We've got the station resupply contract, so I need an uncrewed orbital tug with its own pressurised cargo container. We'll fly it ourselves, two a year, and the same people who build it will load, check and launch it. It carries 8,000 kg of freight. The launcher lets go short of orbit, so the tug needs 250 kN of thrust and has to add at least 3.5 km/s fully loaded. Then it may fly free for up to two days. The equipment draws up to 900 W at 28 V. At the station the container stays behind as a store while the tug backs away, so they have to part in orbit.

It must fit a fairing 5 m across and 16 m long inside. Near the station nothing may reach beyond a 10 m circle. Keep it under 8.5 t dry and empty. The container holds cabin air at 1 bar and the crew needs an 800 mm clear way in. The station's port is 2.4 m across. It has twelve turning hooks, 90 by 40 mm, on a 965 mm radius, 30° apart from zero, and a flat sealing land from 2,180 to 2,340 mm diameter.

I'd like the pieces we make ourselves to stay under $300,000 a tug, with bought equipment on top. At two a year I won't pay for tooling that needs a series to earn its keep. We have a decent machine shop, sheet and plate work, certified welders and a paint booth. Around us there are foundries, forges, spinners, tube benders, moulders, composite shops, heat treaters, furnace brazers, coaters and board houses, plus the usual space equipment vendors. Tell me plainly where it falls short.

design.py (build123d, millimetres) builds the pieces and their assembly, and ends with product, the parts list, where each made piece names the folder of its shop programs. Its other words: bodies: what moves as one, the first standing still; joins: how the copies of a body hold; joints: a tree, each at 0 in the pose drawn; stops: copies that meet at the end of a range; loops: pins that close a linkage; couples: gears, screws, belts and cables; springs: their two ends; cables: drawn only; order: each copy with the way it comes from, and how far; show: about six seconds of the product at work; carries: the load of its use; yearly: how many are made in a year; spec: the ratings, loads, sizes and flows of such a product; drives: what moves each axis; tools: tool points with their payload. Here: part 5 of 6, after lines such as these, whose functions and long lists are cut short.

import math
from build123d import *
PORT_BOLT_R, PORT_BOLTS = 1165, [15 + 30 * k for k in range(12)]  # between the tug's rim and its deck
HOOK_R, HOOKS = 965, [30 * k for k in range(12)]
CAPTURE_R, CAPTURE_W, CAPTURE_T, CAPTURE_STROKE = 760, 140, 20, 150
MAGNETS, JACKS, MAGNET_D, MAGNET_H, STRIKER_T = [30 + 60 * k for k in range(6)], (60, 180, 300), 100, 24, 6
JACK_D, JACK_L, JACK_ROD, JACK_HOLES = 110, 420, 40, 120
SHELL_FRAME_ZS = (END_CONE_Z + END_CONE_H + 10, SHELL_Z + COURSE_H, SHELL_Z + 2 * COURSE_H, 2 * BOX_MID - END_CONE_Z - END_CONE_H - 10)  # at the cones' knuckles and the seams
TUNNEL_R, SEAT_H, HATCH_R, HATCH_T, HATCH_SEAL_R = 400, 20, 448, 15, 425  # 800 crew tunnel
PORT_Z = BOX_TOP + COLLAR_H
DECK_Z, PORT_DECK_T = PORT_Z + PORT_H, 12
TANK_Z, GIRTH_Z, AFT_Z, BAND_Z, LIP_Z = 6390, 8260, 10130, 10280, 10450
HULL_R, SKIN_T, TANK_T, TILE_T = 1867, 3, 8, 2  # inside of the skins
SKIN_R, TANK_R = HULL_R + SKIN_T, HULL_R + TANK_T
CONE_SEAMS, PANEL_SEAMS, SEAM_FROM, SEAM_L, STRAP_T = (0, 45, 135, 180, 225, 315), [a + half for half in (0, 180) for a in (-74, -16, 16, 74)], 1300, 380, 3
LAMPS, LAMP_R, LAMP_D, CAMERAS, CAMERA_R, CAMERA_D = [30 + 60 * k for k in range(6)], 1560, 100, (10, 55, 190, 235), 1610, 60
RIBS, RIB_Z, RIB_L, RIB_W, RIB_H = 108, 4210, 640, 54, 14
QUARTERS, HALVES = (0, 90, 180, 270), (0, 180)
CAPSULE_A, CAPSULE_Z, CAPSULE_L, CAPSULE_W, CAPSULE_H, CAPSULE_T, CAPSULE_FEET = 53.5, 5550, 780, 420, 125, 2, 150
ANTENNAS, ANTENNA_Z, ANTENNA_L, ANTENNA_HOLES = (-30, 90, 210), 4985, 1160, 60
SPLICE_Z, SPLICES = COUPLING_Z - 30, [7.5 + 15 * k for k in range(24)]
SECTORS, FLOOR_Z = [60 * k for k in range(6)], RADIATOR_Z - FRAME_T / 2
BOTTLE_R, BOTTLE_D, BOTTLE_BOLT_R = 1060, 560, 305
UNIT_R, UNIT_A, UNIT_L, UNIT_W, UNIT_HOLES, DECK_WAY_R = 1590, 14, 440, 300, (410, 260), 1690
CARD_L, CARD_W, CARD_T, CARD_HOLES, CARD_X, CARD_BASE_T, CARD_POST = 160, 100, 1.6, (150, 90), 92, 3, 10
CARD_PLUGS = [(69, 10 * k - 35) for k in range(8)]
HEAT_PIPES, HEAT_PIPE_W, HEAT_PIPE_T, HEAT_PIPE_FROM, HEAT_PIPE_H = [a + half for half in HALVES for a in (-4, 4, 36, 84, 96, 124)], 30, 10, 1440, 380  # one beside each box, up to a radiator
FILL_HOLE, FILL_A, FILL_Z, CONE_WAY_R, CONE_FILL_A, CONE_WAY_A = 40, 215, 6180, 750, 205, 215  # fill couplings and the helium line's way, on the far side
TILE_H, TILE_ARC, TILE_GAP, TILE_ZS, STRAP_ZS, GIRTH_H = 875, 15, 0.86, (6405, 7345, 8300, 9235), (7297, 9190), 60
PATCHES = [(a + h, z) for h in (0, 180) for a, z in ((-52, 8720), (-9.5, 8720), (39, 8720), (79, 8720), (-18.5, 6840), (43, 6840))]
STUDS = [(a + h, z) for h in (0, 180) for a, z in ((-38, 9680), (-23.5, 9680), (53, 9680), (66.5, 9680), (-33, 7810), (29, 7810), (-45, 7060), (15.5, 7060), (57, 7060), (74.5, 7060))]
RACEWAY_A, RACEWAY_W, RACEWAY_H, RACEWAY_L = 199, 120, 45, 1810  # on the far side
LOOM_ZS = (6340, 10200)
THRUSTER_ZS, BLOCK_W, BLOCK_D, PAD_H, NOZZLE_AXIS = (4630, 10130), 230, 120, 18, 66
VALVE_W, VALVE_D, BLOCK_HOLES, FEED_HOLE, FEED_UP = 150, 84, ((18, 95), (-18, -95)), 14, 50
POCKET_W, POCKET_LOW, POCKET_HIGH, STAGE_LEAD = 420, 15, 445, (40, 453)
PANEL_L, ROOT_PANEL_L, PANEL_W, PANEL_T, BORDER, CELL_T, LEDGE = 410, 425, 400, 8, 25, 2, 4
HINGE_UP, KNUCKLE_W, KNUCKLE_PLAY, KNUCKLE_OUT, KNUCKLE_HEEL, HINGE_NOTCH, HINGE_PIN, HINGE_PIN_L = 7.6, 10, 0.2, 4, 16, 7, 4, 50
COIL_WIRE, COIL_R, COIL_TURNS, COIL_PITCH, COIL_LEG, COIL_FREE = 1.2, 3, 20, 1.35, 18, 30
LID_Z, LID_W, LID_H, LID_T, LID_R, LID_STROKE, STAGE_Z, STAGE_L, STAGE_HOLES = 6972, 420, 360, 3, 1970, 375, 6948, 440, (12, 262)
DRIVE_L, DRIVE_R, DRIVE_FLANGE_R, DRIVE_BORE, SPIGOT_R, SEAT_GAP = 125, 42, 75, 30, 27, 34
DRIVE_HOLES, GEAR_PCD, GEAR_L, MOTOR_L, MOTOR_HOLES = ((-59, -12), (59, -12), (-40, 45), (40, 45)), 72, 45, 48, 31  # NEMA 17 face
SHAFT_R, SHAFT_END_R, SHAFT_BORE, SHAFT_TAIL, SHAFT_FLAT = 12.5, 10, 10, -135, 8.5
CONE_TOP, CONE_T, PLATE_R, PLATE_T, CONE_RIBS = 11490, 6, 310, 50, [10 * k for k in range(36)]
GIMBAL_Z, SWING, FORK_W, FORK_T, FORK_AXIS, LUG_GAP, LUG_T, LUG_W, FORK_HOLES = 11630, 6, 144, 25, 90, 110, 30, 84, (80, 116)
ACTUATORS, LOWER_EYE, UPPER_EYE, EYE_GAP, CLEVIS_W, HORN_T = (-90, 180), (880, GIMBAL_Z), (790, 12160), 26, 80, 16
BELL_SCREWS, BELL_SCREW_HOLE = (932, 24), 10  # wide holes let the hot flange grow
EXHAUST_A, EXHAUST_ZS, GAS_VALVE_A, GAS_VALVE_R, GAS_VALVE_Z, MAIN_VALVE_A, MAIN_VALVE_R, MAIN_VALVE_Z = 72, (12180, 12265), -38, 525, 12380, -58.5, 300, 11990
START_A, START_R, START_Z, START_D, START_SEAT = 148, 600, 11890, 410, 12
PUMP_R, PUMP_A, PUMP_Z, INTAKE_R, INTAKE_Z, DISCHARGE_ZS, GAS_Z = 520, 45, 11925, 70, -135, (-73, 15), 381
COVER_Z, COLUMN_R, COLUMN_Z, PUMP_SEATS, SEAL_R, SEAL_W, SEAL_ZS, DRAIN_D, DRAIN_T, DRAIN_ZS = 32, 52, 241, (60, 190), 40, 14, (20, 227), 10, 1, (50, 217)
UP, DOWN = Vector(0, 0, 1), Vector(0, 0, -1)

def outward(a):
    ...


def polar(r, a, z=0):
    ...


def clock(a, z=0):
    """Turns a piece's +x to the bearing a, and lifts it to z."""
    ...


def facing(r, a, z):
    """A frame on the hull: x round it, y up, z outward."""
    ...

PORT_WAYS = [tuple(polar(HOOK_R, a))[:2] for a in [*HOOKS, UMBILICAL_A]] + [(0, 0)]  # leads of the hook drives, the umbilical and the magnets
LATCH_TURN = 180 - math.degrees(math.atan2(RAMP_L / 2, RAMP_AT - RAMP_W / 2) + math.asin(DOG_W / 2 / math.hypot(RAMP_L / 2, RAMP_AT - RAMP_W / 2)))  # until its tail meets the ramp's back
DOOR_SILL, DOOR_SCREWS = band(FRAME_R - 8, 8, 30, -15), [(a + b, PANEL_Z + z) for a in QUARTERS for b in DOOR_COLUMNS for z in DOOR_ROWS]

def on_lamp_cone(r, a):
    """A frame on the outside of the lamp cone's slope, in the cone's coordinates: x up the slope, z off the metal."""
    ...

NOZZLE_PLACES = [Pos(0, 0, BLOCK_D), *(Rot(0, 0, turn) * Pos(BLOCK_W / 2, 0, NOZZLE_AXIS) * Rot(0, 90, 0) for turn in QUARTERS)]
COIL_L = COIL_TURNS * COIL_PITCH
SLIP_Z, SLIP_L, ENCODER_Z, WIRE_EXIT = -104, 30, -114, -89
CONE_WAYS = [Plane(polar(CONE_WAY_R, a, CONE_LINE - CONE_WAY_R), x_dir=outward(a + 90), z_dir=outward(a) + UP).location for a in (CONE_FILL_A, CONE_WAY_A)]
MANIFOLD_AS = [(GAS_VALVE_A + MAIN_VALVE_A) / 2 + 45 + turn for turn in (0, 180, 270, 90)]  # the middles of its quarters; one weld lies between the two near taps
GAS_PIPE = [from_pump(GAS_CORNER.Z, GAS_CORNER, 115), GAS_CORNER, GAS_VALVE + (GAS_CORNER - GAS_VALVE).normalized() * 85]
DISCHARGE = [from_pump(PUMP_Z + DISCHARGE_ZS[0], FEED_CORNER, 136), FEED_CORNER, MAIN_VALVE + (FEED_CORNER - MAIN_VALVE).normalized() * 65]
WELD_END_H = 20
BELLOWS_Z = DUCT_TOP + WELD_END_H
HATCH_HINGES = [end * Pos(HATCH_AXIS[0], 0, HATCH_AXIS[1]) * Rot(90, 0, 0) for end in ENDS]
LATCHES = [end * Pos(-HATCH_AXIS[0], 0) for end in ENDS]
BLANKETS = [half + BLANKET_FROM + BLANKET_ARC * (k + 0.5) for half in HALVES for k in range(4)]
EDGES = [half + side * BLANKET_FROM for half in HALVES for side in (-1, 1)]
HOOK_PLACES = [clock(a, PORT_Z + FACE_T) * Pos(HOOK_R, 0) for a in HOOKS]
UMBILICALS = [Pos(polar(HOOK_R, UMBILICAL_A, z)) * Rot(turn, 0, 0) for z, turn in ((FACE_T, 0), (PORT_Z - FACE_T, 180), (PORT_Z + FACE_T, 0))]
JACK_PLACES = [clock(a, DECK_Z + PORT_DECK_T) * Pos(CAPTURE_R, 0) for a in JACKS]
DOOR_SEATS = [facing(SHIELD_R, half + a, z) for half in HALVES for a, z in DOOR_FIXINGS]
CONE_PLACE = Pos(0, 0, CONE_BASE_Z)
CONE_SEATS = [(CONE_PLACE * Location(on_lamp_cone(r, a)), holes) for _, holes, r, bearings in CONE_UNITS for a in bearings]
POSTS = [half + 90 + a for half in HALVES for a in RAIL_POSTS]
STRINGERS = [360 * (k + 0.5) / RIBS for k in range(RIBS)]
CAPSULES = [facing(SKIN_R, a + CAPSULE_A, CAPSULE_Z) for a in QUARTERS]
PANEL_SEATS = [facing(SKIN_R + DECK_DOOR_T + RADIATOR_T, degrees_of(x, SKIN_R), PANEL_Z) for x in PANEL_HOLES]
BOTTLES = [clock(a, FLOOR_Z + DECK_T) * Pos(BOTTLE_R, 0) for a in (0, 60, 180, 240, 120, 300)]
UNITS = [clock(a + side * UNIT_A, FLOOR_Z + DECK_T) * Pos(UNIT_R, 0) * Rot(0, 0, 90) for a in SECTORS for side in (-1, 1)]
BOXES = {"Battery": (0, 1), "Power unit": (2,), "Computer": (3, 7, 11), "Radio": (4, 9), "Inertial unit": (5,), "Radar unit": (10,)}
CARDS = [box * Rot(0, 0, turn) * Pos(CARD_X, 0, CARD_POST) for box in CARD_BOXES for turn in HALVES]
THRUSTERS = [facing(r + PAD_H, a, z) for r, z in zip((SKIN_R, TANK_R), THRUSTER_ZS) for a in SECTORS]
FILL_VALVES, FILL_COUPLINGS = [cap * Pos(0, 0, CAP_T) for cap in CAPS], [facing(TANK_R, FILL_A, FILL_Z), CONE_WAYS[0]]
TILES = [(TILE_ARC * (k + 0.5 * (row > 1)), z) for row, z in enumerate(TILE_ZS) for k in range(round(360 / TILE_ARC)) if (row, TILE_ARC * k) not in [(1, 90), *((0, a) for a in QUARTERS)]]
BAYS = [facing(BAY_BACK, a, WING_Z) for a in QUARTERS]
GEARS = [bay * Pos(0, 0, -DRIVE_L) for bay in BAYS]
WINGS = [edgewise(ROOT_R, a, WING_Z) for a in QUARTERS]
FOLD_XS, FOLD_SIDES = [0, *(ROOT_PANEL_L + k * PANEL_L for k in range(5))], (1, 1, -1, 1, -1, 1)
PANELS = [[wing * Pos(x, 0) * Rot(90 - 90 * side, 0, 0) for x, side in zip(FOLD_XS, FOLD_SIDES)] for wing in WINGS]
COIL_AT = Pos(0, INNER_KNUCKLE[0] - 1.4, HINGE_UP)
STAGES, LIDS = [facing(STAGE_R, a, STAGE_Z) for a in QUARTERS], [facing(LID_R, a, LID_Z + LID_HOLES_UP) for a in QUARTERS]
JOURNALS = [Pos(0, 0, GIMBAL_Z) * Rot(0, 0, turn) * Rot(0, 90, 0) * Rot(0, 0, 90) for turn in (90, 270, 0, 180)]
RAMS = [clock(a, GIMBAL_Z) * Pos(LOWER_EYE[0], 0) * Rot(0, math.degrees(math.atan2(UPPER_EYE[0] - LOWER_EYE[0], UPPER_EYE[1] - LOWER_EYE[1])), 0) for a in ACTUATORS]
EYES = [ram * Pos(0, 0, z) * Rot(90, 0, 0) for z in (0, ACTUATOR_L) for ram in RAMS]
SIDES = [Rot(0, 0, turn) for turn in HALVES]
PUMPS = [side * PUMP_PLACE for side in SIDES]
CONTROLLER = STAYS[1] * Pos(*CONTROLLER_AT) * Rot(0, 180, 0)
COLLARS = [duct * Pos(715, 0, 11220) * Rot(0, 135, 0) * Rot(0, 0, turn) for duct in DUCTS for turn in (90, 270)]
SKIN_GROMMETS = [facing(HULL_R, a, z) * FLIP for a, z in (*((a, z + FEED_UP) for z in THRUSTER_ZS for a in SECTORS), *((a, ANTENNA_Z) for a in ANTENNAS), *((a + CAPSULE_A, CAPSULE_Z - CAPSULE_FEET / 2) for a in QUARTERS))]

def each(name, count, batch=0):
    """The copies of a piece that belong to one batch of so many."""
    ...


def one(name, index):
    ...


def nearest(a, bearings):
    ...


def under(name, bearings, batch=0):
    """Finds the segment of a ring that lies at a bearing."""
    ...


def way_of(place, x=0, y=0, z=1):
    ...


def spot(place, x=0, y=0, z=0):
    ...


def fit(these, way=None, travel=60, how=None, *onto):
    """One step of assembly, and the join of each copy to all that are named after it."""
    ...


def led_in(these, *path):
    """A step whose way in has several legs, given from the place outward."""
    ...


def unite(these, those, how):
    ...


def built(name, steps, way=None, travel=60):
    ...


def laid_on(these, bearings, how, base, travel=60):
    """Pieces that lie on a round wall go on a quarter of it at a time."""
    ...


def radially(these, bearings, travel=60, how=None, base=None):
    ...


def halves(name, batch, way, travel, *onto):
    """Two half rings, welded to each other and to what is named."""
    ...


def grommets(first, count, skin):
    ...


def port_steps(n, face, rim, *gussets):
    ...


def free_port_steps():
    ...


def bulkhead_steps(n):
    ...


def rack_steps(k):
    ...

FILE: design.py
def tug_port_steps():
    ring = [fit("Capture ring-1"), fit(each("Guide petal", 3, 1), DOWN, 150, "weld", "Capture ring-1"), fit(each("Capture magnet", 6), DOWN, 150), fit(each("Magnet screw", 6), UP, 50)]
    passive = [*halves("Docking collar", 0, None, 60), fit("Passive face-1", UP, 40, "weld", *each("Docking collar", 2)), fit(each("Striker", 6), UP, 30),
               fit(each("Striker screw", 6), UP, 30), fit("Umbilical-2", DOWN, 100), fit(each("Flange screw", 4, 1), DOWN, 100)]
    unite(each("Capture magnet", 6), each("Striker", 6), "magnet")
    unite(each("Hook pin", 12), each("Hook", 12), "press")
    return [*port_steps(1, "Active face-1", "Tug rim"), *(fit([one("Hook drive", k), one("Hook spindle", k)], UP, 320) for k in range(12)), fit(each("Hook drive screw", 24), UP, 280),
            fit("Port deck-1", UP, 60), fit(each("Port bolt", 12), UP, 50), *(fit([one("Capture jack", k), one("Capture rod", k)], UP, 260) for k in range(3)), fit(each("Jack screw", 12), UP, 460),
            fit(each("Port grommet", len(PORT_WAYS)), UP, 20, "press", "Port deck-1"),
            *built("capture ring", ring, DOWN, 160), fit(each("Rod screw", 3), DOWN, 200), *built("passive ring", passive, DOWN, 160), fit(each("Hook", 12), DOWN, 120),
            *(fit(each("Hook pin", 12)[k::6], outward(a + 90), 50) for k, a in enumerate(HOOKS[:6]))]


def container_steps():
    shields, courses = [one(name, k) for k in range(2) for name in ("Door shield", "Debris shield")], each("Shell course", 3)

    def shield(a):
        return shields[nearest(a, QUARTERS)]

    def shielding(k):
        nuts = [fit(each("Door nut", 4, k), -outward(HALVES[k]), 30, "press", shields[2 * k])]
        return [*built(f"door shield {k + 1}", [fit(shields[2 * k]), *nuts], outward(HALVES[k])), fit(shields[2 * k + 1], outward(HALVES[k] + 90))]

    unite(each("End cone", 2), courses[::2], "weld")
    unite(shields, map(under("End ring", HALVES), QUARTERS), "weld")
    unite(shields, map(under("End ring", HALVES[::-1], 1), QUARTERS), "weld")
    unite(each("End ring", 4), each("Port rim", 2) + each("Docking collar", 2)[::-1], "weld")
    frames, battens = each("Shell frame", 2 * len(SHELL_FRAME_ZS)), each("Hoop batten", 8)
    unite(frames[:-2] + frames[2:], sorted(courses * 2) * 2, "weld")
    unite(frames[::2], frames[1::2], "weld")
    return [*built("free port", free_port_steps()), *halves("End ring", 0, UP, 60, courses[0]),
            *built("lower shell", [*bulkhead_steps(0), fit(courses[0], UP, 250)], UP, 120), *(fit(upper, UP, 60, "weld", lower) for lower, upper in zip(courses, courses[1:])),
            *(fit(frames[k::2], outward(a + 45), 1300) for k, a in enumerate(HALVES)), *(step for k in range(4) for step in rack_steps(k)), *built("upper bulkhead", bulkhead_steps(1), UP, 300), *halves("End ring", 1, UP, 200, courses[2]),
            *built("docking rings", tug_port_steps(), UP, 60),
            *shielding(0), *shielding(1),
            *laid_on(battens, [a + 90 for a in HALVES for _ in range(4)], "glue", shield), *laid_on(each("Edge batten", 4), EDGES, "glue", shield),
            *laid_on(each("Loom strip", 2), HALVES, "glue", shield), *radially(each("Access door", 2), HALVES),
            *(fit(each("Access screw", 2, k), way_of(seat), 30) for k, seat in enumerate(DOOR_SEATS[::2])),
            *laid_on(each("Blanket", 3 * len(BLANKETS)), [a for a in BLANKETS for _ in range(3)], "glue", shield)]


def thruster_steps(row, skin):
    steps = radially(each("Thruster pad", 6, row), SECTORS, 60, "weld", skin) + grommets(6 * row, 6, skin)
    for n in range(6 * row, 6 * row + 6):
        place, out = THRUSTERS[n], way_of(THRUSTERS[n])
        nozzles = [fit(nozzle, way_of(place * port), 40) for nozzle, port in zip(each("Nozzle", 5, n), NOZZLE_PLACES)]
        steps += [*built(f"thruster {n + 1}", [fit(one("Thruster block", n)), fit(one("Thruster valves", n), -out, 100), *nozzles], out, 60), fit(each("Thruster screw", 2, n), out, 140)]
    return steps


def deck_steps():
    beams, boxes = each("Radial beam", 6), [copy for name, places in BOXES.items() for copy in each(name, len(places))]
    for k in range(2):
        unite(each("Card post", 8, k), [one("Card tray", k)] * 8, "press")
    unite(beams + each("Deck sector", 6), map(under("Ring frame", HALVES), [a + turn for turn in (30, 0) for a in SECTORS]), "weld")
    unite(each("Deck grommet", 6), each("Deck sector", 6), "press")
    return [fit("Hub-1"), *radially(beams, [a + 30 for a in SECTORS], 60, "weld", "Hub-1"), *halves("Ring frame", 0, UP, 60, "Ribbed skin-1", "Radiator skin-1"),
            *(fit(one("Deck sector", k), UP, 60, "weld", "Hub-1", beams[k], beams[k - 1]) for k in range(6)),
            fit(each("Deck grommet", 6), UP, 20), fit(each("Helium bottle", 4) + each("Thruster tank", 2), UP, 340), fit(each("Bottle screw", 18), UP, 360), fit(boxes, UP, 60),
            *built("wing card box", [fit("Card tray-1"), fit(each("Card post", 8), UP, 20), fit(each("Wing card", 2), UP, 20), fit(each("Card screw", 8), UP, 20)], UP, 60),
            *built("valve card box", [fit("Card tray-2"), fit(each("Card post", 8, 1), UP, 20), fit(each("Valve card", 2), UP, 20), fit(each("Card screw", 8, 1), UP, 20)], UP, 60),
            fit(each("Card cover", 2), UP, 100), fit(each("Box screw", 48), UP, 340)]


def door_steps():
    sills = [fit(each("Door sill", 2, k), -outward(a), 60, "weld", "Battery skin-1") for k, a in enumerate(QUARTERS)]
    door = [fit("Battery door-1"), fit("Status panel-1", outward(0), 60, "glue", "Battery door-1")]
    for copy, nut_copy, seat in zip(each("Status lamp", 2) + each("Test socket", 2), each("Ring nut", 4), PANEL_SEATS):
        door += [fit(copy, way_of(seat)), fit(nut_copy, -way_of(seat))]
    return [*sills, *built("battery door", door, outward(0)), *radially(each("Deck door", 3), QUARTERS[1:]),
            *(fit(each("Door screw", 2, k), outward(a), 30) for k, (a, _) in enumerate(DOOR_SCREWS[::2]))]


def equipment_steps():
    """The fairings are set in silicone, which is cut to take them off; heat pipes and radiators are bonded with silver-filled resin."""
    cone = [fit("Lamp cone-1"), fit(each("Cone gusset", len(PORT_BOLTS)), UP, 330, "weld", "Lamp cone-1"),
            fit(each("Seam cover", len(CONE_SEAMS)) + each("Panel strap", len(PANEL_SEAMS)) + each("Shoulder strap", len(CONE_SEAMS)), DOWN, 300, "weld", "Lamp cone-1")]
    for k, (copy, (seat, _)) in enumerate(zip(each("Floodlamp", len(LAMPS)) + each("Camera", len(CAMERAS)), CONE_SEATS)):
        cone += [fit(copy, way_of(seat), 130), fit(each("Cone screw", 2, k), -way_of(seat), 130)]
    unite(["Lamp cone-1"], ["Port deck-1"], "weld")
    pipes = each("Heat pipe", len(HEAT_PIPES))
    unite(pipes, map(under("Deck sector", SECTORS), HEAT_PIPES), "glue")
    capsules, panels = [a + CAPSULE_A for a in QUARTERS], [[*each("Radiator", 2, k), one("Wide grille", k), one("Narrow grille", k)] for k in range(4)]
    for quarter in panels:
        unite(quarter, ["Radiator skin-1"] * len(quarter), "glue")
    return [fit(each("Battery", 7)[2:], UP, 60), fit(each("Battery screw", 20), UP, 340), *built("lamp cone", cone, UP, 450), *halves("Rim frame", 0, UP, 150, "Lamp cone-1", "Ribbed skin-1"),
            *radially(each("Rail post", 6), POSTS, 60, "weld", under("Rim frame", (90, 270))), *(fit(one("Handrail", k), outward(a + 90), 60, "weld", *each("Rail post", 3, k)) for k, a in enumerate(HALVES)),
            fit("Ribbed skin-1", UP, 60), *laid_on(each("Stringer", RIBS), STRINGERS, "weld", "Ribbed skin-1"), *grommets(12, 3, "Ribbed skin-1"), *radially(each("Antenna", 3), ANTENNAS),
            *(fit(each("Skin screw", 2, 4 + k), -outward(a), 30) for k, a in enumerate(ANTENNAS)), *built("deck", deck_steps(), UP, 340),
            fit("Radiator skin-1", UP, 450, "weld", "Ribbed skin-1"), *(led_in(quarter, outward(a + 25) * 20, UP * 450) for quarter, a in zip(panels, QUARTERS)),
            fit(pipes, UP, 450, "glue", "Radiator skin-1"), *halves("Ring frame", 1, UP, 80, "Radiator skin-1", "Battery skin-1"), fit("Battery skin-1", UP, 60, "weld", "Radiator skin-1"),
            *grommets(15, 4, "Radiator skin-1"), *radially(each("Capsule tank", 4), capsules), *(led_in(each("Skin screw", 2, k), outward(a) * -90, UP * 700) for k, a in enumerate(capsules)),
            *radially(each("Capsule", 4), [a - 15 for a in capsules], 200, "glue", "Battery skin-1"),
            *door_steps(), *thruster_steps(0, "Ribbed skin-1")]


def drive_steps(w):
    out, housing, shaft = outward(QUARTERS[w]), one("Drive housing", w), one("Wing shaft", w)
    inner, outer = each("Wing inner ring", 2, w), each("Wing outer ring", 2, w)
    unite([*inner, *outer, one("Wave generator", w)], [shaft, shaft, housing, housing, one("Wing rotor", w)], "press")
    unite([one(name, w) for name in ("Slip rotor", "Slip stator", "Encoder ring", "Encoder head", "Flexspline")], [shaft, housing] * 3, "glue")
    units = (("Slip rotor", "Slip stator"), ("Encoder ring", "Encoder head"), ("Reducer case", "Flexspline", "Wave generator"))
    steps = [fit(housing), fit([inner[0], outer[0]], out, 30), fit(shaft, out, 150), fit([inner[1], outer[1]], -out, 110), fit(one("Lock nut", w), -out, 100),
             *(fit([one(name, w) for name in names], -out, 80) for names in units), fit(each("Reducer screw", 4, w), -out, 70),
             fit([one("Wing motor", w), one("Wing rotor", w)], -out, 40), fit(each("Motor screw", 4, w), -out, 70), fit(each("Lead grommet", 3, w)[:2], DOWN, 20, "press", housing)]
    name = f"wing drive {w + 1}"
    return [{"group": name, "steps": steps}, led_in(["@" + name], -out * 200, DOWN * 700), led_in(each("Drive screw", 4, w), -out * 280, DOWN * 700)]


def frames_of(w):
    return [one("Root frame", w), *each("Panel frame", 4, w), one("Tip frame", w)]


def wing_steps(w):
    out, links = outward(QUARTERS[w]), [one("Yoke", w), *frames_of(w)]
    springs, cells, pins = each("Fold spring", 6, w), each("Cell laminate", 6, w), each("Hinge pin", 12, w)
    bolts = each("Latch bolt", 6, w)
    unite(cells + bolts, links[1:] + links[:-1], "glue")
    unite(pins, [link for link in links for _ in range(2)], "press")
    steps = [fit(links[0]), *(fit(link, out, 30) for link in links[1:])]
    steps += [fit([copy for copy, face in zip(springs + cells, FOLD_SIDES * 2) if face == side], way_of(WINGS[w]) * side, 30) for side in (1, -1)]
    edges = [face * hand for face in FOLD_SIDES for hand in (1, -1)] + [-face for face in FOLD_SIDES]
    steps += [fit([copy for copy, edge in zip(pins + bolts, edges) if edge == side], UP * side, 60) for side in (1, -1)]
    return [fit(each("Lead grommet", 3, w)[2], out, 20, "press", one("Wing bay", w)), fit([one("Lid stage", w), one("Lid carriage", w)], out, 80), fit(each("Stage screw", 2, w), out, 60), fit(one("Lid", w), out, 30), fit(each("Lid screw", 2, w), out, 30),
            *built(f"wing {w + 1}", steps, out, 40), fit(one("Yoke screw", w), -way_of(WINGS[w]), 30)]


def aft_dome_steps():
    ducts, cone = each("Feed duct", 2), "Thrust cone-1"
    unite(ducts, ["Pick-up-1", "Downcomer-1"], "weld")
    unite([cone], ["Aft dome-1"], "weld")
    shell = [fit(cone), fit("Cone frame-1", DOWN, 540, "weld", cone), fit("Fill coupling-2", way_of(CONE_WAYS[0]), 80, "weld", cone), fit(one("Skin grommet", len(SKIN_GROMMETS)), way_of(CONE_WAYS[1]), 8, "press", cone)]
    steps = [fit("Aft dome-1"), fit("Valve cap-2", UP, 40, "weld", "Aft dome-1"), fit("Fill valve-2", UP, 40, "weld", "Valve cap-2"), fit(["Downcomer-1", "Pick-up-1"], DOWN, 900),
             *built("thrust cone", shell, UP, 900), fit(each("Cone rib", len(CONE_RIBS)), UP, 900, "weld", cone), fit("Thrust plate-1", UP, 60, "weld", cone),
             fit(ducts, UP, 1200, "weld", "Aft dome-1"),
             *(fit(one("Duct collar", k), way_of(place, 1, 0, 0), 100, "weld", ducts[k // 2]) for k, place in enumerate(COLLARS))]
    for k, a in enumerate(ACTUATORS):
        legs = [one("Left strut", k), one("Right strut", k)]
        steps += [fit(legs, outward(a), 60, "weld", "Thrust plate-1"), fit(one("Lower strut", k), outward(a), 60, "weld", cone), fit(one("Clevis", k), outward(a), 100, "weld", *legs, one("Lower strut", k))]
    return steps


def tank_steps():
    aft_centres = [a + 60 for a in QUARTERS]
    fore, aft = each("Fore barrel", 4), each("Aft barrel", 4)
    barrel = [under("Fore barrel", QUARTERS), under("Aft barrel", aft_centres)]
    tiles = each("Tile", len(TILES))
    for ring in (fore, aft):
        unite(ring, ring[1:] + ring[:1], "weld")
    unite(["Fore dome-1"] * 4 + ["Bulkhead-1"] * 4 + ["Aft dome-1"] * 4, fore + aft + aft, "weld")
    unite(["Downcomer-1", *each("Ring frame", 4, 1)], ["Bulkhead-1", *fore[::2] * 2], "weld")

    def tile_at(a, z):
        row = [(copy, b) for copy, (b, low) in [*zip(tiles, TILES), ("Service tile-1", (90, TILE_ZS[1]))] if low <= z <= low + TILE_H]
        return row[nearest(a, [b for _, b in row])][0]

    def on_barrels(these, places, how):
        return [step for n in range(2) for step in laid_on(*zip(*[(copy, a) for copy, (a, z) in zip(these, places) if (z > GIRTH_Z) == n]), how, barrel[n])]

    patches, raceways = each("Large patch", len(PATCHES)) + each("Small patch", len(STUDS)), each("Raceway", 2)
    unite(each("Loom grommet", 2), ["Gold ring-1", "Aft ring-1"], "press")
    unite(patches, [tile_at(a, z) for a, z in PATCHES + STUDS], "glue")
    unite(raceways, [tile_at(RACEWAY_A - 2, z + 100) for z in TILE_ZS[::2]], "glue")
    fore_dome = [fit("Fore dome-1"), fit("Valve cap-1", DOWN, 40, "weld", "Fore dome-1"), fit("Fill valve-1", DOWN, 40, "weld", "Valve cap-1")]
    aft_domes = [*aft_dome_steps(), *built("bulkhead", [fit("Bulkhead-1"), fit("Dome cap-1", UP, 40, "weld", "Bulkhead-1")], DOWN, 200),
                 fit("Pick-up-2", DOWN, 900, "weld", "Downcomer-1")]
    unite(each("Baffle", 8), fore + aft, "weld")
    unite(each("Sill tile", 4), fore, "glue")
    unite(aft, map(barrel[0], aft_centres), "weld")

    def arcs(n, ring, bearings):
        return [built(f"{ring[k]} with its baffle".lower(), [fit(ring[k]), fit(one("Baffle", 4 * n + k), -outward(a), 60)], outward(a)) for k, a in enumerate(bearings)]

    first_aft, *other_aft = arcs(1, aft, aft_centres)
    return [*fore_dome, *(step for arc in arcs(0, fore, QUARTERS) for step in arc), *halves("Ring frame", 2, DOWN, 80, "Gold ring-1"), fit("Gold ring-1", DOWN, 60, "weld", *fore),
            fit("Fill coupling-1", outward(FILL_A), 80, "weld", "Gold ring-1"), *halves("Coupling ring", 0, DOWN, 60, "Gold ring-1"), *radially(each("Wing bay", 4), QUARTERS, 100, "weld", barrel[0]),
            *radially(each("Stage post", 4), QUARTERS, 60, "weld", barrel[0]),
            *halves("Ring frame", 3, UP, 80, aft[0]), *first_aft, *built("aft domes", aft_domes, -outward(aft_centres[0]), 400),
            *(step for arc in other_aft for step in arc), fit("Aft ring-1", UP, 1600, "weld", *aft), fit("Aft band-1", UP, 1450, "weld", "Aft ring-1"), *halves("Aft lip", 0, UP, 1300, "Aft band-1"),
            *radially(each("Girth band", 2), HALVES, 1900, "weld", barrel[0]), *radially(each("Seam strap", 4), QUARTERS, 60, "glue", barrel[0]), *radially(each("Seam strap", 4, 1), aft_centres, 60, "glue", barrel[1]),
            *on_barrels(tiles + ["Service tile-1"], TILES + [(90, TILE_ZS[1])], "glue"), *laid_on(each("Wing tile", 4), QUARTERS, "glue", barrel[0], 100),
            *(led_in([copy], outward(a) * 0.5, DOWN * 45, outward(a) * 60) for copy, a in zip(each("Sill tile", 4), QUARTERS)),
            *laid_on(patches, [a for a, _ in PATCHES + STUDS], None, None), fit(raceways + each("Loom grommet", 2), outward(RACEWAY_A), 60),
            *(step for w in range(4) for step in drive_steps(w)), *thruster_steps(1, "Aft ring-1")]


def pump_steps(n):
    """Every weld of a pump is laid by beam, a hand's breadth or more from its seals and bearings."""
    carrier, shaft, shroud, bowl, shield, head, plate, casing = (one(name, n) for name in ("Bearing carrier", "Pump shaft", "Pump shroud", "Pump bowl", "Heat shield", "Turbine head", "Nozzle plate", "Turbine casing"))
    inner, outer, pins = each("Pump inner ring", 2, n), each("Pump outer ring", 2, n), each("Rotor pin", 3, n)
    seals, rotors, across = [one("Pump seal", n), one("Gas seal", n)], [one(name, n) for name in ("Inducer", "Impeller", "Turbine wheel")], way_of(SIDES[n], 1, 0, 0)
    unite([*inner, *outer, *seals, *pins], [shaft, shaft, *[carrier] * 4, *rotors], "press")
    unite([casing], [shield], "weld")
    gas, liquid = (way_of(SIDES[n], *(points[1] - points[0]).normalized()) for points in (GAS_PIPE, DISCHARGE))
    hood = [fit(plate), fit(one("Turbine nozzle", n), DOWN, 30, "weld", plate), fit(head, UP, 30, "weld", plate), fit(casing, DOWN, 60, "weld", head), fit(one("Casing spike", n), UP, 30, "weld", head),
            fit(one("Gas pipe", n), gas, 80, "weld", head, one("Gas valve", n))]
    return [fit(carrier), fit([inner[0], outer[0]], DOWN, 90), fit(shaft, DOWN, 290), fit([inner[1], outer[1]], UP, 100), fit(seals[0], DOWN, 120), fit(seals[1], UP, 60),
            fit(rotors[1], DOWN, 110), fit(pins[1], across, 130), fit(rotors[0], DOWN, 50), fit(pins[0], across, 130), fit(shroud, DOWN, 140, "weld", carrier), fit(bowl, DOWN, 240, "weld", shroud, carrier),
            fit(one("Discharge pipe", n), liquid, 80, "weld", bowl, one("Main valve", n)), fit(one("Drain pipe", n), way_of(SIDES[n], 0, 1, 0), 120, "weld", carrier, bowl),
            fit(shield, UP, 200, "weld", bowl), fit(rotors[2], UP, 80), fit(pins[2], across, 160), *built(f"turbine hood {n + 1}", hood, UP, 240)]


def engine_steps():
    """The injector's three plates are brazed in a vacuum furnace, with nickel foil on every land, which keeps fuel and oxidiser apart.
    The liners meet in a beam weld behind the throat. A laser welds them through the jacket, along every rib (between the hoops) and round both bosses,
    and seals the lip; the channels are then tried for leaks and flow, and the gas side is sprayed with zirconia.
    The bell can't be welded to steel: it is beam-welded to its own flange, coated, and screwed on.
    The finished engine, but for the bell and the liners, is sprayed with a heat-resistant silicone paint that dries in air."""
    chamber, manifolds = "Chamber-1", [*each("Tapped manifold", 3), "Plain manifold-1"]
    unite([chamber, *manifolds[:2] * 2], ["Injector face-1", *manifolds[2:], *manifolds[:1:-1]], "weld")
    steps = [*built("injector", [fit("Injector-1"), fit("Distributor-1", UP, 30, "braze", "Injector-1"), fit("Injector face-1", UP, 30, "braze", "Distributor-1")]),
             fit("Chamber liner-1", UP, 30, "weld", "Injector face-1", chamber),
             *built("chamber", [fit(chamber), *(fit(ring, DOWN, 200, "weld", chamber) for ring in each("Chamber hoop", 3)[::-1])], UP, 380),
             fit("Nozzle liner-1", UP, 420, "weld", "Chamber liner-1", chamber), *radially(manifolds, MANIFOLD_AS, 500, "weld", chamber), fit("Bell gasket-1", UP, 30),
             *built("bell", [fit("Bell flange-1"), fit("Bell-1", UP, 30, "weld", "Bell flange-1")], UP, 30), fit(each("Bell screw", BELL_SCREWS[1]), DOWN, 40)]
    for n, turn in enumerate(HALVES):
        steps += [fit(one("Pump stay", n), outward(PUMP_A + turn), 60, "weld", "Injector-1", one("Pump bowl", n)), *built(f"pump {n + 1}", pump_steps(n), outward(PUMP_A + turn), 300),
                  fit(one("Exhaust loop", n), outward(EXHAUST_A + turn), 200, "weld", one("Turbine casing", n), chamber), fit(one("Gas valve", n), outward(GAS_VALVE_A + turn), 150, "weld", manifolds[n]),
                  fit(one("Main valve", n), outward(MAIN_VALVE_A + turn), 150, "weld", "Injector-1")]
    steps += [fit(copies, way_of(CONTROLLER), 50) for copies in ("Engine controller-1", each("Controller screw", 2))]
    steps += [fit(each("Horn", 2, k), outward(a), 400, "weld", "Injector-1", chamber) for k, a in enumerate(ACTUATORS)]
    return [*steps, fit("Gas generator-1", outward(MAIN_VALVE_A), 200, "weld", manifolds[2]), fit("Bleed pipe-1", outward(MAIN_VALVE_A), 200, "weld", "Main valve-1", "Gas generator-1"),
            fit("Start bottle-1", outward(START_A), 100, "weld", "Injector-1"), fit("Gimbal fork-2", DOWN, 30), fit(each("Fork screw", 4, 1), DOWN, 160)]


def gimbal_steps():
    def pinned(journals):
        return [step for k in journals for step in (fit(one("Trunnion", k), way_of(JOURNALS[k]), 70), fit(each("Trunnion screw", 2, k), way_of(JOURNALS[k]), 40))]

    cross = [fit("Gimbal cross-1"), *(fit(one("Gimbal bush", k), way_of(journal), 40, "press", "Gimbal cross-1") for k, journal in enumerate(JOURNALS))]
    steps = [fit("Gimbal fork-1", UP, 150), fit(each("Fork screw", 4), UP, 180), *built("cross", cross, UP, 120), *pinned((0, 1)), *built("engine", engine_steps(), UP, 150), *pinned((2, 3))]
    for k, a in enumerate(ACTUATORS):
        side = way_of(EYES[k])
        steps += [fit([one("Actuator case", k), one("Actuator rod", k), one("Eye ball", k), one("Eye ball", k + 2)], outward(a), 150),
                  fit([one("Clevis bolt", k), one("Horn bolt", k)], side, 120), fit([one("Eye nut", k), one("Eye nut", k + 2)], -side, 40),
                  fit([one(name, k) for name in ("Bellows foot", "Bellows", "Bellows head")], outward(PUMP_A + HALVES[k]), 300)]
    unite(each("Bellows foot", 2) + each("Bellows head", 2), each("Feed duct", 2) + each("Pump shroud", 2), "weld")
    return steps


def copies_in(steps):
    return [copy for step in steps for copy in (copies_in(step["steps"]) if "group" in step else step["put"]) if copy[0] != "@"]


CONTAINER, EQUIPMENT, TANK, GIMBAL = container_steps(), equipment_steps(), tank_steps(), gimbal_steps()
ORDER = [*CONTAINER, *EQUIPMENT, *built("tank", TANK, UP, 100), *radially(each("Splice screw", len(SPLICES)), SPLICES, 30), *GIMBAL, *(step for w in range(4) for step in wing_steps(w))]
BODIES, JOINTS, STOPS, DRIVES, SPRINGS, COUPLES, LOOPS = {}, [], [], [], [], [], []


def joint(name, kind, on, moves, copies, at, axis, travel=None, **more):
    BODIES[moves] = copies
    JOINTS.append({"name": name, "type": kind, "on": on, "moves": moves, "at": at, "axis": axis, **({"range": travel} if travel else {}), **more})


def drive(name, fixed, moving, rated, peak, speed, brake=True):
    DRIVES.append({"joint": name, "by": [fixed, moving], "rated": rated, "peak": peak, "speed": speed, "brake": brake})


def stop(name, at, *between):
    STOPS.append({"joint": name, "at": at, "between": between})


HOOKS_OPEN = {f"hook {k + 1}": 90 for k in range(len(HOOKS))}
for k, place in enumerate(HOOK_PLACES):
    name = f"hook {k + 1}"
    joint(name, "hinge", "tug", name, [one(piece, k) for piece in ("Hook spindle", "Hook", "Hook pin")], place.position, UP, [0, 90])
    drive(name, one("Hook drive", k), one("Hook spindle", k), 120, 180, 15)

# The latch works from either side. An open hatch is weightless in orbit, and is propped for loading on the ground
for n, end in enumerate(("lower", "upper")):
    dog, ramp = one("Latch dog", 2 * n + 1), one("Latch ramp", n)
    joint(f"{end} latch", "hinge", "container", f"{end} latch", [one("Latch spindle", n), one("Latch seal", n), *each("Latch dog", 2, n), *each("Latch pin", 2, n)], spot(LATCHES[n], z=SEAT_H), way_of(LATCHES[n]),
          [0, round(LATCH_TURN, 1)], holds_by=[one("Latch seal", n), one("Latch post", n)])
    joint(f"{end} hatch", "hinge", "container", f"{end} hatch", [one("Hatch", n), one("Hatch vent", n), *each("Flange screw", 4, 3 + n), ramp, *each("Hatch arm", 2, n), *each("Handle", 2, 3 + n)], HATCH_HINGES[n].position,
          -way_of(HATCH_HINGES[n]), [0, 90], after={f"{end} latch": 90}, holds_by=[dog, ramp])
    stop(f"{end} latch", 0, dog, ramp)
    stop(f"{end} latch", round(LATCH_TURN, 1), dog, ramp)
    stop(f"{end} hatch", 0, one("Hatch", n), one("Hatch seat", n))
    stop(f"{end} hatch", 90, one("Hatch arm", 2 * n), one("End cone", n))

# For a burn of the main engine the wings are turned edge-on, as drawn, so that the pins and not the latch bolts carry them.
for w, a in enumerate(QUARTERS):
    wing, links = f"wing {w + 1}", [one("Yoke", w), *frames_of(w)]
    folds, bodies = [f"{wing} fold {k + 1}" for k in range(6)], [wing, *(f"{wing} panel {k + 1}" for k in range(6))]
    turning = [one(piece, w) for piece in ("Wing shaft", "Lock nut", "Slip rotor", "Encoder ring", "Flexspline", "Yoke", "Yoke screw")] + each("Wing inner ring", 2, w)
    hinges = [[*each("Hinge pin", 2, 6 * w + k), one("Fold spring", 6 * w + k), one("Latch bolt", 6 * w + k)] for k in range(6)] + [[]]
    joint(wing, "hinge", "tug", wing, turning + hinges[0], WINGS[w].position, outward(a))
    joint(f"{wing} rotor", "hinge", "tug", f"{wing} rotor", [one("Wing rotor", w), one("Wave generator", w)], GEARS[w].position, outward(a))
    COUPLES.append({"follows": f"{wing} rotor", "drive": wing, "ratio": -100, "between": [one("Wave generator", w), one("Flexspline", w)], "unit": True})
    drive(wing, one("Wing motor", w), one("Wing rotor", w), 24, 32, 6, False)
    for k, place in enumerate(PANELS[w]):
        first = {**{fold: 180 for fold in folds[:k:-1]}, **({} if k else {wing: -90})}
        joint(folds[k], "hinge", bodies[k], bodies[k + 1], [links[k + 1], one("Cell laminate", 6 * w + k), *hinges[k + 1]], spot(place, z=HINGE_UP), way_of(place, 0, -1, 0), [0, 180 if k else 90], **({"after": first} if first else {}))
        stop(folds[k], 0, links[k + 1], links[k])
        stop(folds[k], *((180, links[k + 1], links[k]) if k else (90, links[6], one("Wing bay", w))))
        SPRINGS.append({"copy": one("Fold spring", 6 * w + k), "from": [bodies[k], spot(place * COIL_AT, -COIL_LEG, 0, -COIL_R)], "to": [bodies[k + 1], spot(place * COIL_AT, COIL_LEG, -COIL_L, -COIL_R)]})
    stowed = {**{fold: 180 for fold in folds[:0:-1]}, wing: -90, folds[0]: 90}
    joint(f"lid {w + 1}", "slide", "tug", f"lid {w + 1}", [one("Lid", w), one("Lid carriage", w), *each("Lid screw", 2, w)], LIDS[w].position, DOWN, [0, LID_STROKE], after=stowed)
    drive(f"lid {w + 1}", one("Lid stage", w), one("Lid carriage", w), 100, 150, 20)

for n, pump in enumerate(PUMPS):
    rotor_parts = [one(piece, n) for piece in ("Pump shaft", "Inducer", "Impeller", "Turbine wheel")] + each("Pump inner ring", 2, n) + each("Rotor pin", 3, n)
    joint(f"pump {n + 1}", "hinge", "engine", f"pump {n + 1}", rotor_parts, spot(pump, z=PUMP_SEATS[0]), DOWN, holds_by="load")
    SPRINGS.append({"copy": one("Bellows", n), "from": ["tug", spot(pump, z=BELLOWS_Z - PUMP_Z)], "to": ["engine", spot(pump, z=INTAKE_Z - WELD_END_H)]})

for k, axis in enumerate(("pitch", "yaw")):
    joint(f"{axis} eye", "ball", "tug", f"{axis} actuator", [one("Actuator case", k)], RAMS[k].position, way_of(RAMS[k]), [-10, 10])
    joint(f"{axis} stroke", "slide", f"{axis} actuator", f"{axis} rod", [one("Actuator rod", k)], spot(RAMS[k], z=300), way_of(RAMS[k]), [-97, 97])
    LOOPS.append({"type": "ball", "between": [f"{axis} rod", "engine"], "at": EYES[k + 2].position, "axis": way_of(EYES[k + 2])})
    drive(axis, one("Actuator case", k), one("Actuator rod", k), 5200, 7800, 5)

MOVING = {copy for copies in BODIES.values() for copy in copies}
ENGINE_PARTS = [*copies_in(next(step for step in GIMBAL if step.get("group") == "engine")["steps"]), *each("Trunnion", 2, 1), *each("Trunnion screw", 4, 1), *each("Eye ball", 2, 1), *each("Eye nut", 2, 1),
                *each("Horn bolt", 2), *each("Bellows head", 2)]
joint("pitch", "hinge", "tug", "cross", ["Gimbal cross-1", *each("Gimbal bush", 4)], UP * GIMBAL_Z, (0, 1, 0), [-SWING, SWING])
joint("yaw", "hinge", "cross", "engine", [copy for copy in ENGINE_PARTS if copy not in MOVING], UP * GIMBAL_Z, (1, 0, 0), [-SWING, SWING])

# The magnets hold the capture ring to the container, so the jacks push the tug off and draw it home.
TUG_PORT = [*each("Tug rim", 2), "Active face-1", "Port well-2", "Umbilical-3", *each("Flange screw", 4, 2), *each("Handle block", 3, 1), *each("Block end", 6, 1), *each("Handle", 3, 1), *each("Hook drive", 12),
            *each("Hook drive screw", 24), "Port deck-1", *each("Port bolt", 12), *each("Capture jack", 3), *each("Jack screw", 12), *each("Port grommet", len(PORT_WAYS))]
MOVING = {copy for copies in BODIES.values() for copy in copies}
joint("capture", "slide", "container", "tug", [copy for copy in TUG_PORT + copies_in(ORDER[len(CONTAINER):]) if copy not in MOVING], JACK_PLACES[0].position, UP, [0, CAPTURE_STROKE], after=HOOKS_OPEN)
drive("capture", "Capture jack-1", "Capture rod-1", 3 * 20000, 3 * 30000, 20)
BODIES = {"container": [copy for copy in copies_in(CONTAINER) if copy not in MOVING and copy not in TUG_PORT], **BODIES}


def all_four(name, value, folds=(0,)):
    return {f"{name} {w + 1}" + f" fold {k}" * bool(k): value for w in range(4) for k in folds}


SHOW = [
    {"move": {**all_four("wing", -90), **HOOKS_OPEN}, "seconds": 0.4},
    {"move": {**all_four("wing", 180, range(3, 7)), "capture": CAPTURE_STROKE}, "seconds": 0.5},
    {"move": all_four("wing", 180, [2]), "seconds": 0.3},
    {"move": all_four("wing", 90, [1]), "seconds": 0.3},
    {"move": all_four("lid", LID_STROKE), "seconds": 0.4},
    {"move": all_four("lid", 0), "seconds": 0.5},
    {"move": all_four("wing", 0, [1]), "seconds": 0.4},
    {"move": all_four("wing", 0, [2]), "seconds": 0.4},
    {"move": {**all_four("wing", 0, range(3, 7)), "capture": 0}, "seconds": 0.8},
    {"move": {**dict.fromkeys(HOOKS_OPEN, 0), **all_four("wing", 90), "pitch": SWING, "yaw": -SWING, "pump 1": 360, "pump 2": 360}, "seconds": 1},
    {"move": {"pitch": -SWING, "yaw": SWING, "pump 1": 720, "pump 2": 720}, "seconds": 1},
    {"move": {**all_four("wing", 0), "pitch": 0, "yaw": 0}, "seconds": 0.6},
]

# Electrics. One 28 V rail, 150 A at its peak, from the power unit: fed by four wings (33 V, 8.2 A each, 1080 W in all, through the slip rings), seven 80 Ah batteries and, docked, 120 V 10 A
# through the umbilicals. Its abort relay cuts every drive and valve; brakes set and valves shut without power. Each card makes its own 5 V, 1 A.
#   bus, 28 V 12 A and RS-485: computers, radios, inertial unit and radar unit in a chain; each card on a spur of its own, fused at 10 A
#   wing cards, four A4988 each: wing motors (1.2 A), lid stages (1 A); ring encoders on their 5 V inputs
#   valve cards, seven MOSFETs each, 2 A: twelve thruster modules (1.1 A), one to a channel; the seventh channels are spare
#   engine controller, on a 10 A switch of the power unit and on the bus, six drivers of 2 A with a lead each: two main valves (1.4 A), two gas valves (1.1 A),
#     the gas generator's valves (1.1 A) and the start valve (0.7 A), 6.8 A in all. The start bottle spins the pumps up; the propellants need no igniter
#   power unit's switches: gimbal actuators and capture jacks (22 A, brakes and drivers inside), hook drives (2.2 A), magnets, floodlamps, status lamps, test sockets
#   computers: cameras, tank pressure transducers; radios: antennas; umbilicals: air unit (1.5 A)
# The stainless lines carry helium to both tanks, hydrazine to the thrusters, propellant from the fill couplings, and oxidiser and start gas to the gas generator.
CABLES, LANES = [], []
WIRE, POWER, HOT, LINE = "white plastic", "orange plastic", "#3a3a3c plastic", "stainless steel"


def cable(d, finish, *corners):
    """A corner is a point on the tug, or (body, point); each is rounded to four diameters."""
    corners = [corner if isinstance(corner, tuple) else ("tug", corner) for corner in corners]
    through = []
    for (body, start), (next_body, end) in zip(corners, corners[1:]):
        way, reach = (end - start).normalized(), min(4 * d, 0.45 * (end - start).length)
        through += [[body, start + way * reach * bool(through), way], [next_body, end - way * reach, way]]
    through[-1][1] = corners[-1][1]
    CABLES.append({"d": d, "finish": finish, "through": [[body, [round(v, 1) for v in at], [round(v, 3) for v in way]] for body, at, way in through]})


def bearing_of(point):
    return math.degrees(math.atan2(point.X, -point.Y))


def around(r, z, start, end):
    turn = (end - start + 180) % 360 - 180
    steps = math.ceil(abs(turn) / 14)
    return [polar(r, start + turn * k / steps, z) for k in range(steps + 1)] if abs(turn) > 3 else [polar(r, start, z)]


def bundled(k, pitch=5.2):
    """The place of the k-th cable in a round bundle."""
    return pitch * math.sqrt(k) * math.cos(2.4 * k), pitch * math.sqrt(k) * math.sin(2.4 * k)


def socket_of(unit_index, k):
    return [spot(UNITS[unit_index], 80 * (k % 4 - 1.5), y, 60) for y in (UNIT_W / 2 + 10, UNIT_W / 2 + 70)]


def plug_of(card_index, k):
    return [spot(CARDS[card_index] * Pos(*CARD_PLUGS[k]), x, 0, z) for x, z in ((0, CARD_T + 10), (0, 40), (100, 40))]


def neck_of(bottle):
    return [spot(BOTTLES[bottle], z=BOTTLE_D / 2 + 50)]


def over_deck(start, a):
    """From a socket up to a lane of its own above the boxes, and round to a bearing."""
    LANES.append(len(LANES))
    r, z = 1250 + 30 * (LANES[-1] % 6), FLOOR_Z + 420 + 20 * (LANES[-1] // 6)
    return [*start, Vector(start[-1].X, start[-1].Y, z), *around(r, z, bearing_of(start[-1]), a)]


def below_deck(start, a, z):
    """On, and down through the deck at the way nearest a bearing."""
    sector = SECTORS[nearest(a - 1, SECTORS)]
    run, hole = over_deck(start, sector), clock(sector) * Pos(DECK_WAY_R, 0) * Pos(*bundled(len(LANES) % 24, 7.5))
    return [*run, spot(hole, z=run[-1].Z), spot(hole, z=z)]


def aft_loom(start, k, a):
    """On, out through the gold ring, up the raceway, and round behind the aft band."""
    (x, y), lane, out = bundled(k, 4.8), 11 * (k % 9 - 4), 28 + 12 * (k // 9)
    low, high = (facing(HULL_R, RACEWAY_A, z) for z in LOOM_ZS)
    run, z = over_deck(start, RACEWAY_A), LOOM_ZS[1] + 130 + 7 * k
    return [*run, spot(low, x, run[-1].Z - LOOM_ZS[0], -120), spot(low, x, y, -120), spot(low, x, y, out), spot(low, lane, 60, out), spot(high, lane, -85, out), spot(high, x, y, out),
            spot(high, x, y, -22), *around(HULL_R - 40, z, RACEWAY_A, a)]


POWER_UNIT = BOXES["Power unit"][0]
for k in BOXES["Battery"]:
    cable(16, POWER, *over_deck(socket_of(k, 0), bearing_of(UNITS[POWER_UNIT].position) - 12), *socket_of(POWER_UNIT, k)[::-1])
CHAIN = sorted(k for places in BOXES.values() for k in places if k >= POWER_UNIT)
for start, end in [*((socket_of(k, 0), socket_of(n, 3)) for k, n in zip(CHAIN, CHAIN[1:])), *((socket_of(POWER_UNIT, k), plug_of(k, 0)) for k in range(4))]:
    cable(8, WIRE, *over_deck(start, bearing_of(end[-1])), *end[::-1])

for w, (a, bay) in enumerate(zip(QUARTERS, BAYS)):
    leads = ((plug_of(w // 2, 1 + 3 * (w % 2)), -21, 24 - DRIVE_L - GEAR_L - MOTOR_L), (plug_of(w // 2, 2 + 3 * (w % 2)), -DRIVE_BORE, ENCODER_Z + 4), (socket_of(POWER_UNIT, w), -DRIVE_BORE, WIRE_EXIT))
    for start, y, z in leads:
        cable(6, WIRE, *over_deck(start, a), spot(bay, 0, -300, z), spot(bay, 0, y, z))
    cable(5, WIRE, *over_deck(plug_of(w // 2, 3 + 3 * (w % 2)), a + 4), spot(bay, 110, -300, -80), spot(bay, 110, 200, -20), *(spot(bay, STAGE_LEAD[0], y, z) for y, z in ((380, 5), (STAGE_LEAD[1], 5), (STAGE_LEAD[1], 102), (520, 102), (580, 59))),
          spot(STAGES[w], STAGE_LEAD[0], STAGE_L - 70, -21), spot(STAGES[w], 21, STAGE_L - 70, -21))
    wing, edge = f"wing {w + 1}", PANEL_W / 2 + 3
    along = [(f"{wing} panel {k + 1}", spot(WINGS[w], x, edge)) for k, start in enumerate(FOLD_XS) for x in (start + 60, start + PANEL_L - 40)]
    cable(3, POWER, (wing, spot(bay, SHAFT_END_R, 0, WIRE_EXIT)), (wing, spot(bay, 0, 0, WIRE_EXIT)), (wing, spot(WINGS[w], 5)), *((f"{wing} panel 1", spot(WINGS[w], x, y, 6.5)) for x, y in ((16, 0), (28, 20), (28, edge))), *along)
    for k, start in enumerate(FOLD_XS):
        cable(3, POWER, *((f"{wing} panel {k + 1}", spot(WINGS[w], start + PANEL_L - 40, y, z)) for y, z in ((edge, 0), (edge, 7), (edge - 40, 7), (edge - 55, 1))))

for k, a in enumerate(SECTORS):
    for side, d, finish, fore, aft in ((-1, 6, WIRE, plug_of(2, k + 1), plug_of(3, k + 1)), (1, 6, LINE, neck_of(4), neck_of(5))):
        cable(d, finish, *below_deck(fore, a, THRUSTER_ZS[0] + FEED_UP), spot(THRUSTERS[k], 3.3 * side, FEED_UP, -80), spot(THRUSTERS[k], 3.3 * side, FEED_UP))
        cable(d, finish, *aft_loom(aft, 2 * k + (side > 0), a), spot(THRUSTERS[6 + k], 3.3 * side, FEED_UP, -42), spot(THRUSTERS[6 + k], 3.3 * side, FEED_UP))
for k, capsule in enumerate(CAPSULES):
    cable(8, LINE, *over_deck(neck_of(4 + k // 2), bearing_of(capsule.position)), spot(capsule, 0, -CAPSULE_FEET / 2, -150), spot(capsule, 0, -CAPSULE_FEET / 2, 12))
    cable(10, LINE, *neck_of(k), spot(BOTTLES[k], z=650), polar(60, bearing_of(BOTTLES[k].position), 5900), polar(10, bearing_of(BOTTLES[k].position), spot(FILL_VALVES[0], z=140).Z))

for seats, start, back, d in (([(LAMP_R, a) for a in LAMPS], POWER_UNIT, 90, 6), ([(CAMERA_R, a) for a in CAMERAS], BOXES["Computer"][0], 110, 8)):
    for k, (r, a) in enumerate(seats):
        seat = CONE_PLACE * Location(on_lamp_cone(r, a))
        cable(d, WIRE, *below_deck(socket_of(start, k), a, 4600), spot(seat, z=-back - 120), spot(seat, z=-back))
for k, a in enumerate(ANTENNAS):
    cable(8, "black plastic", *below_deck(socket_of(BOXES["Radio"][k % 2], k), a, ANTENNA_Z), polar(1750, a - 3, ANTENNA_Z), polar(1790, a, ANTENNA_Z), polar(SKIN_R, a, ANTENNA_Z))
for k, seat in enumerate(PANEL_SEATS):
    cable(6, WIRE, *over_deck(socket_of(POWER_UNIT, k), bearing_of(seat.position)), spot(seat, z=-150), spot(seat, z=-45))
for k, (place, top, d) in enumerate([*((hook, 160, 7) for hook in HOOK_PLACES), *((jack, JACK_L, 12) for jack in JACK_PLACES), (UMBILICALS[2], 45, 12)]):
    cable(d, POWER, *below_deck(socket_of(POWER_UNIT, k), bearing_of(place.position), 4650), spot(place, z=800), spot(place, z=top))
cable(7, POWER, *below_deck(socket_of(POWER_UNIT, 0), MAGNETS[0], 4650), UP * 4200, UP * (DECK_Z - 60), polar(250, 60, DECK_Z - 110), ("container", polar(500, MAGNETS[0], PORT_Z + 18)),
      ("container", polar(CAPTURE_R - MAGNET_D / 2, MAGNETS[0], PORT_Z + 18)))
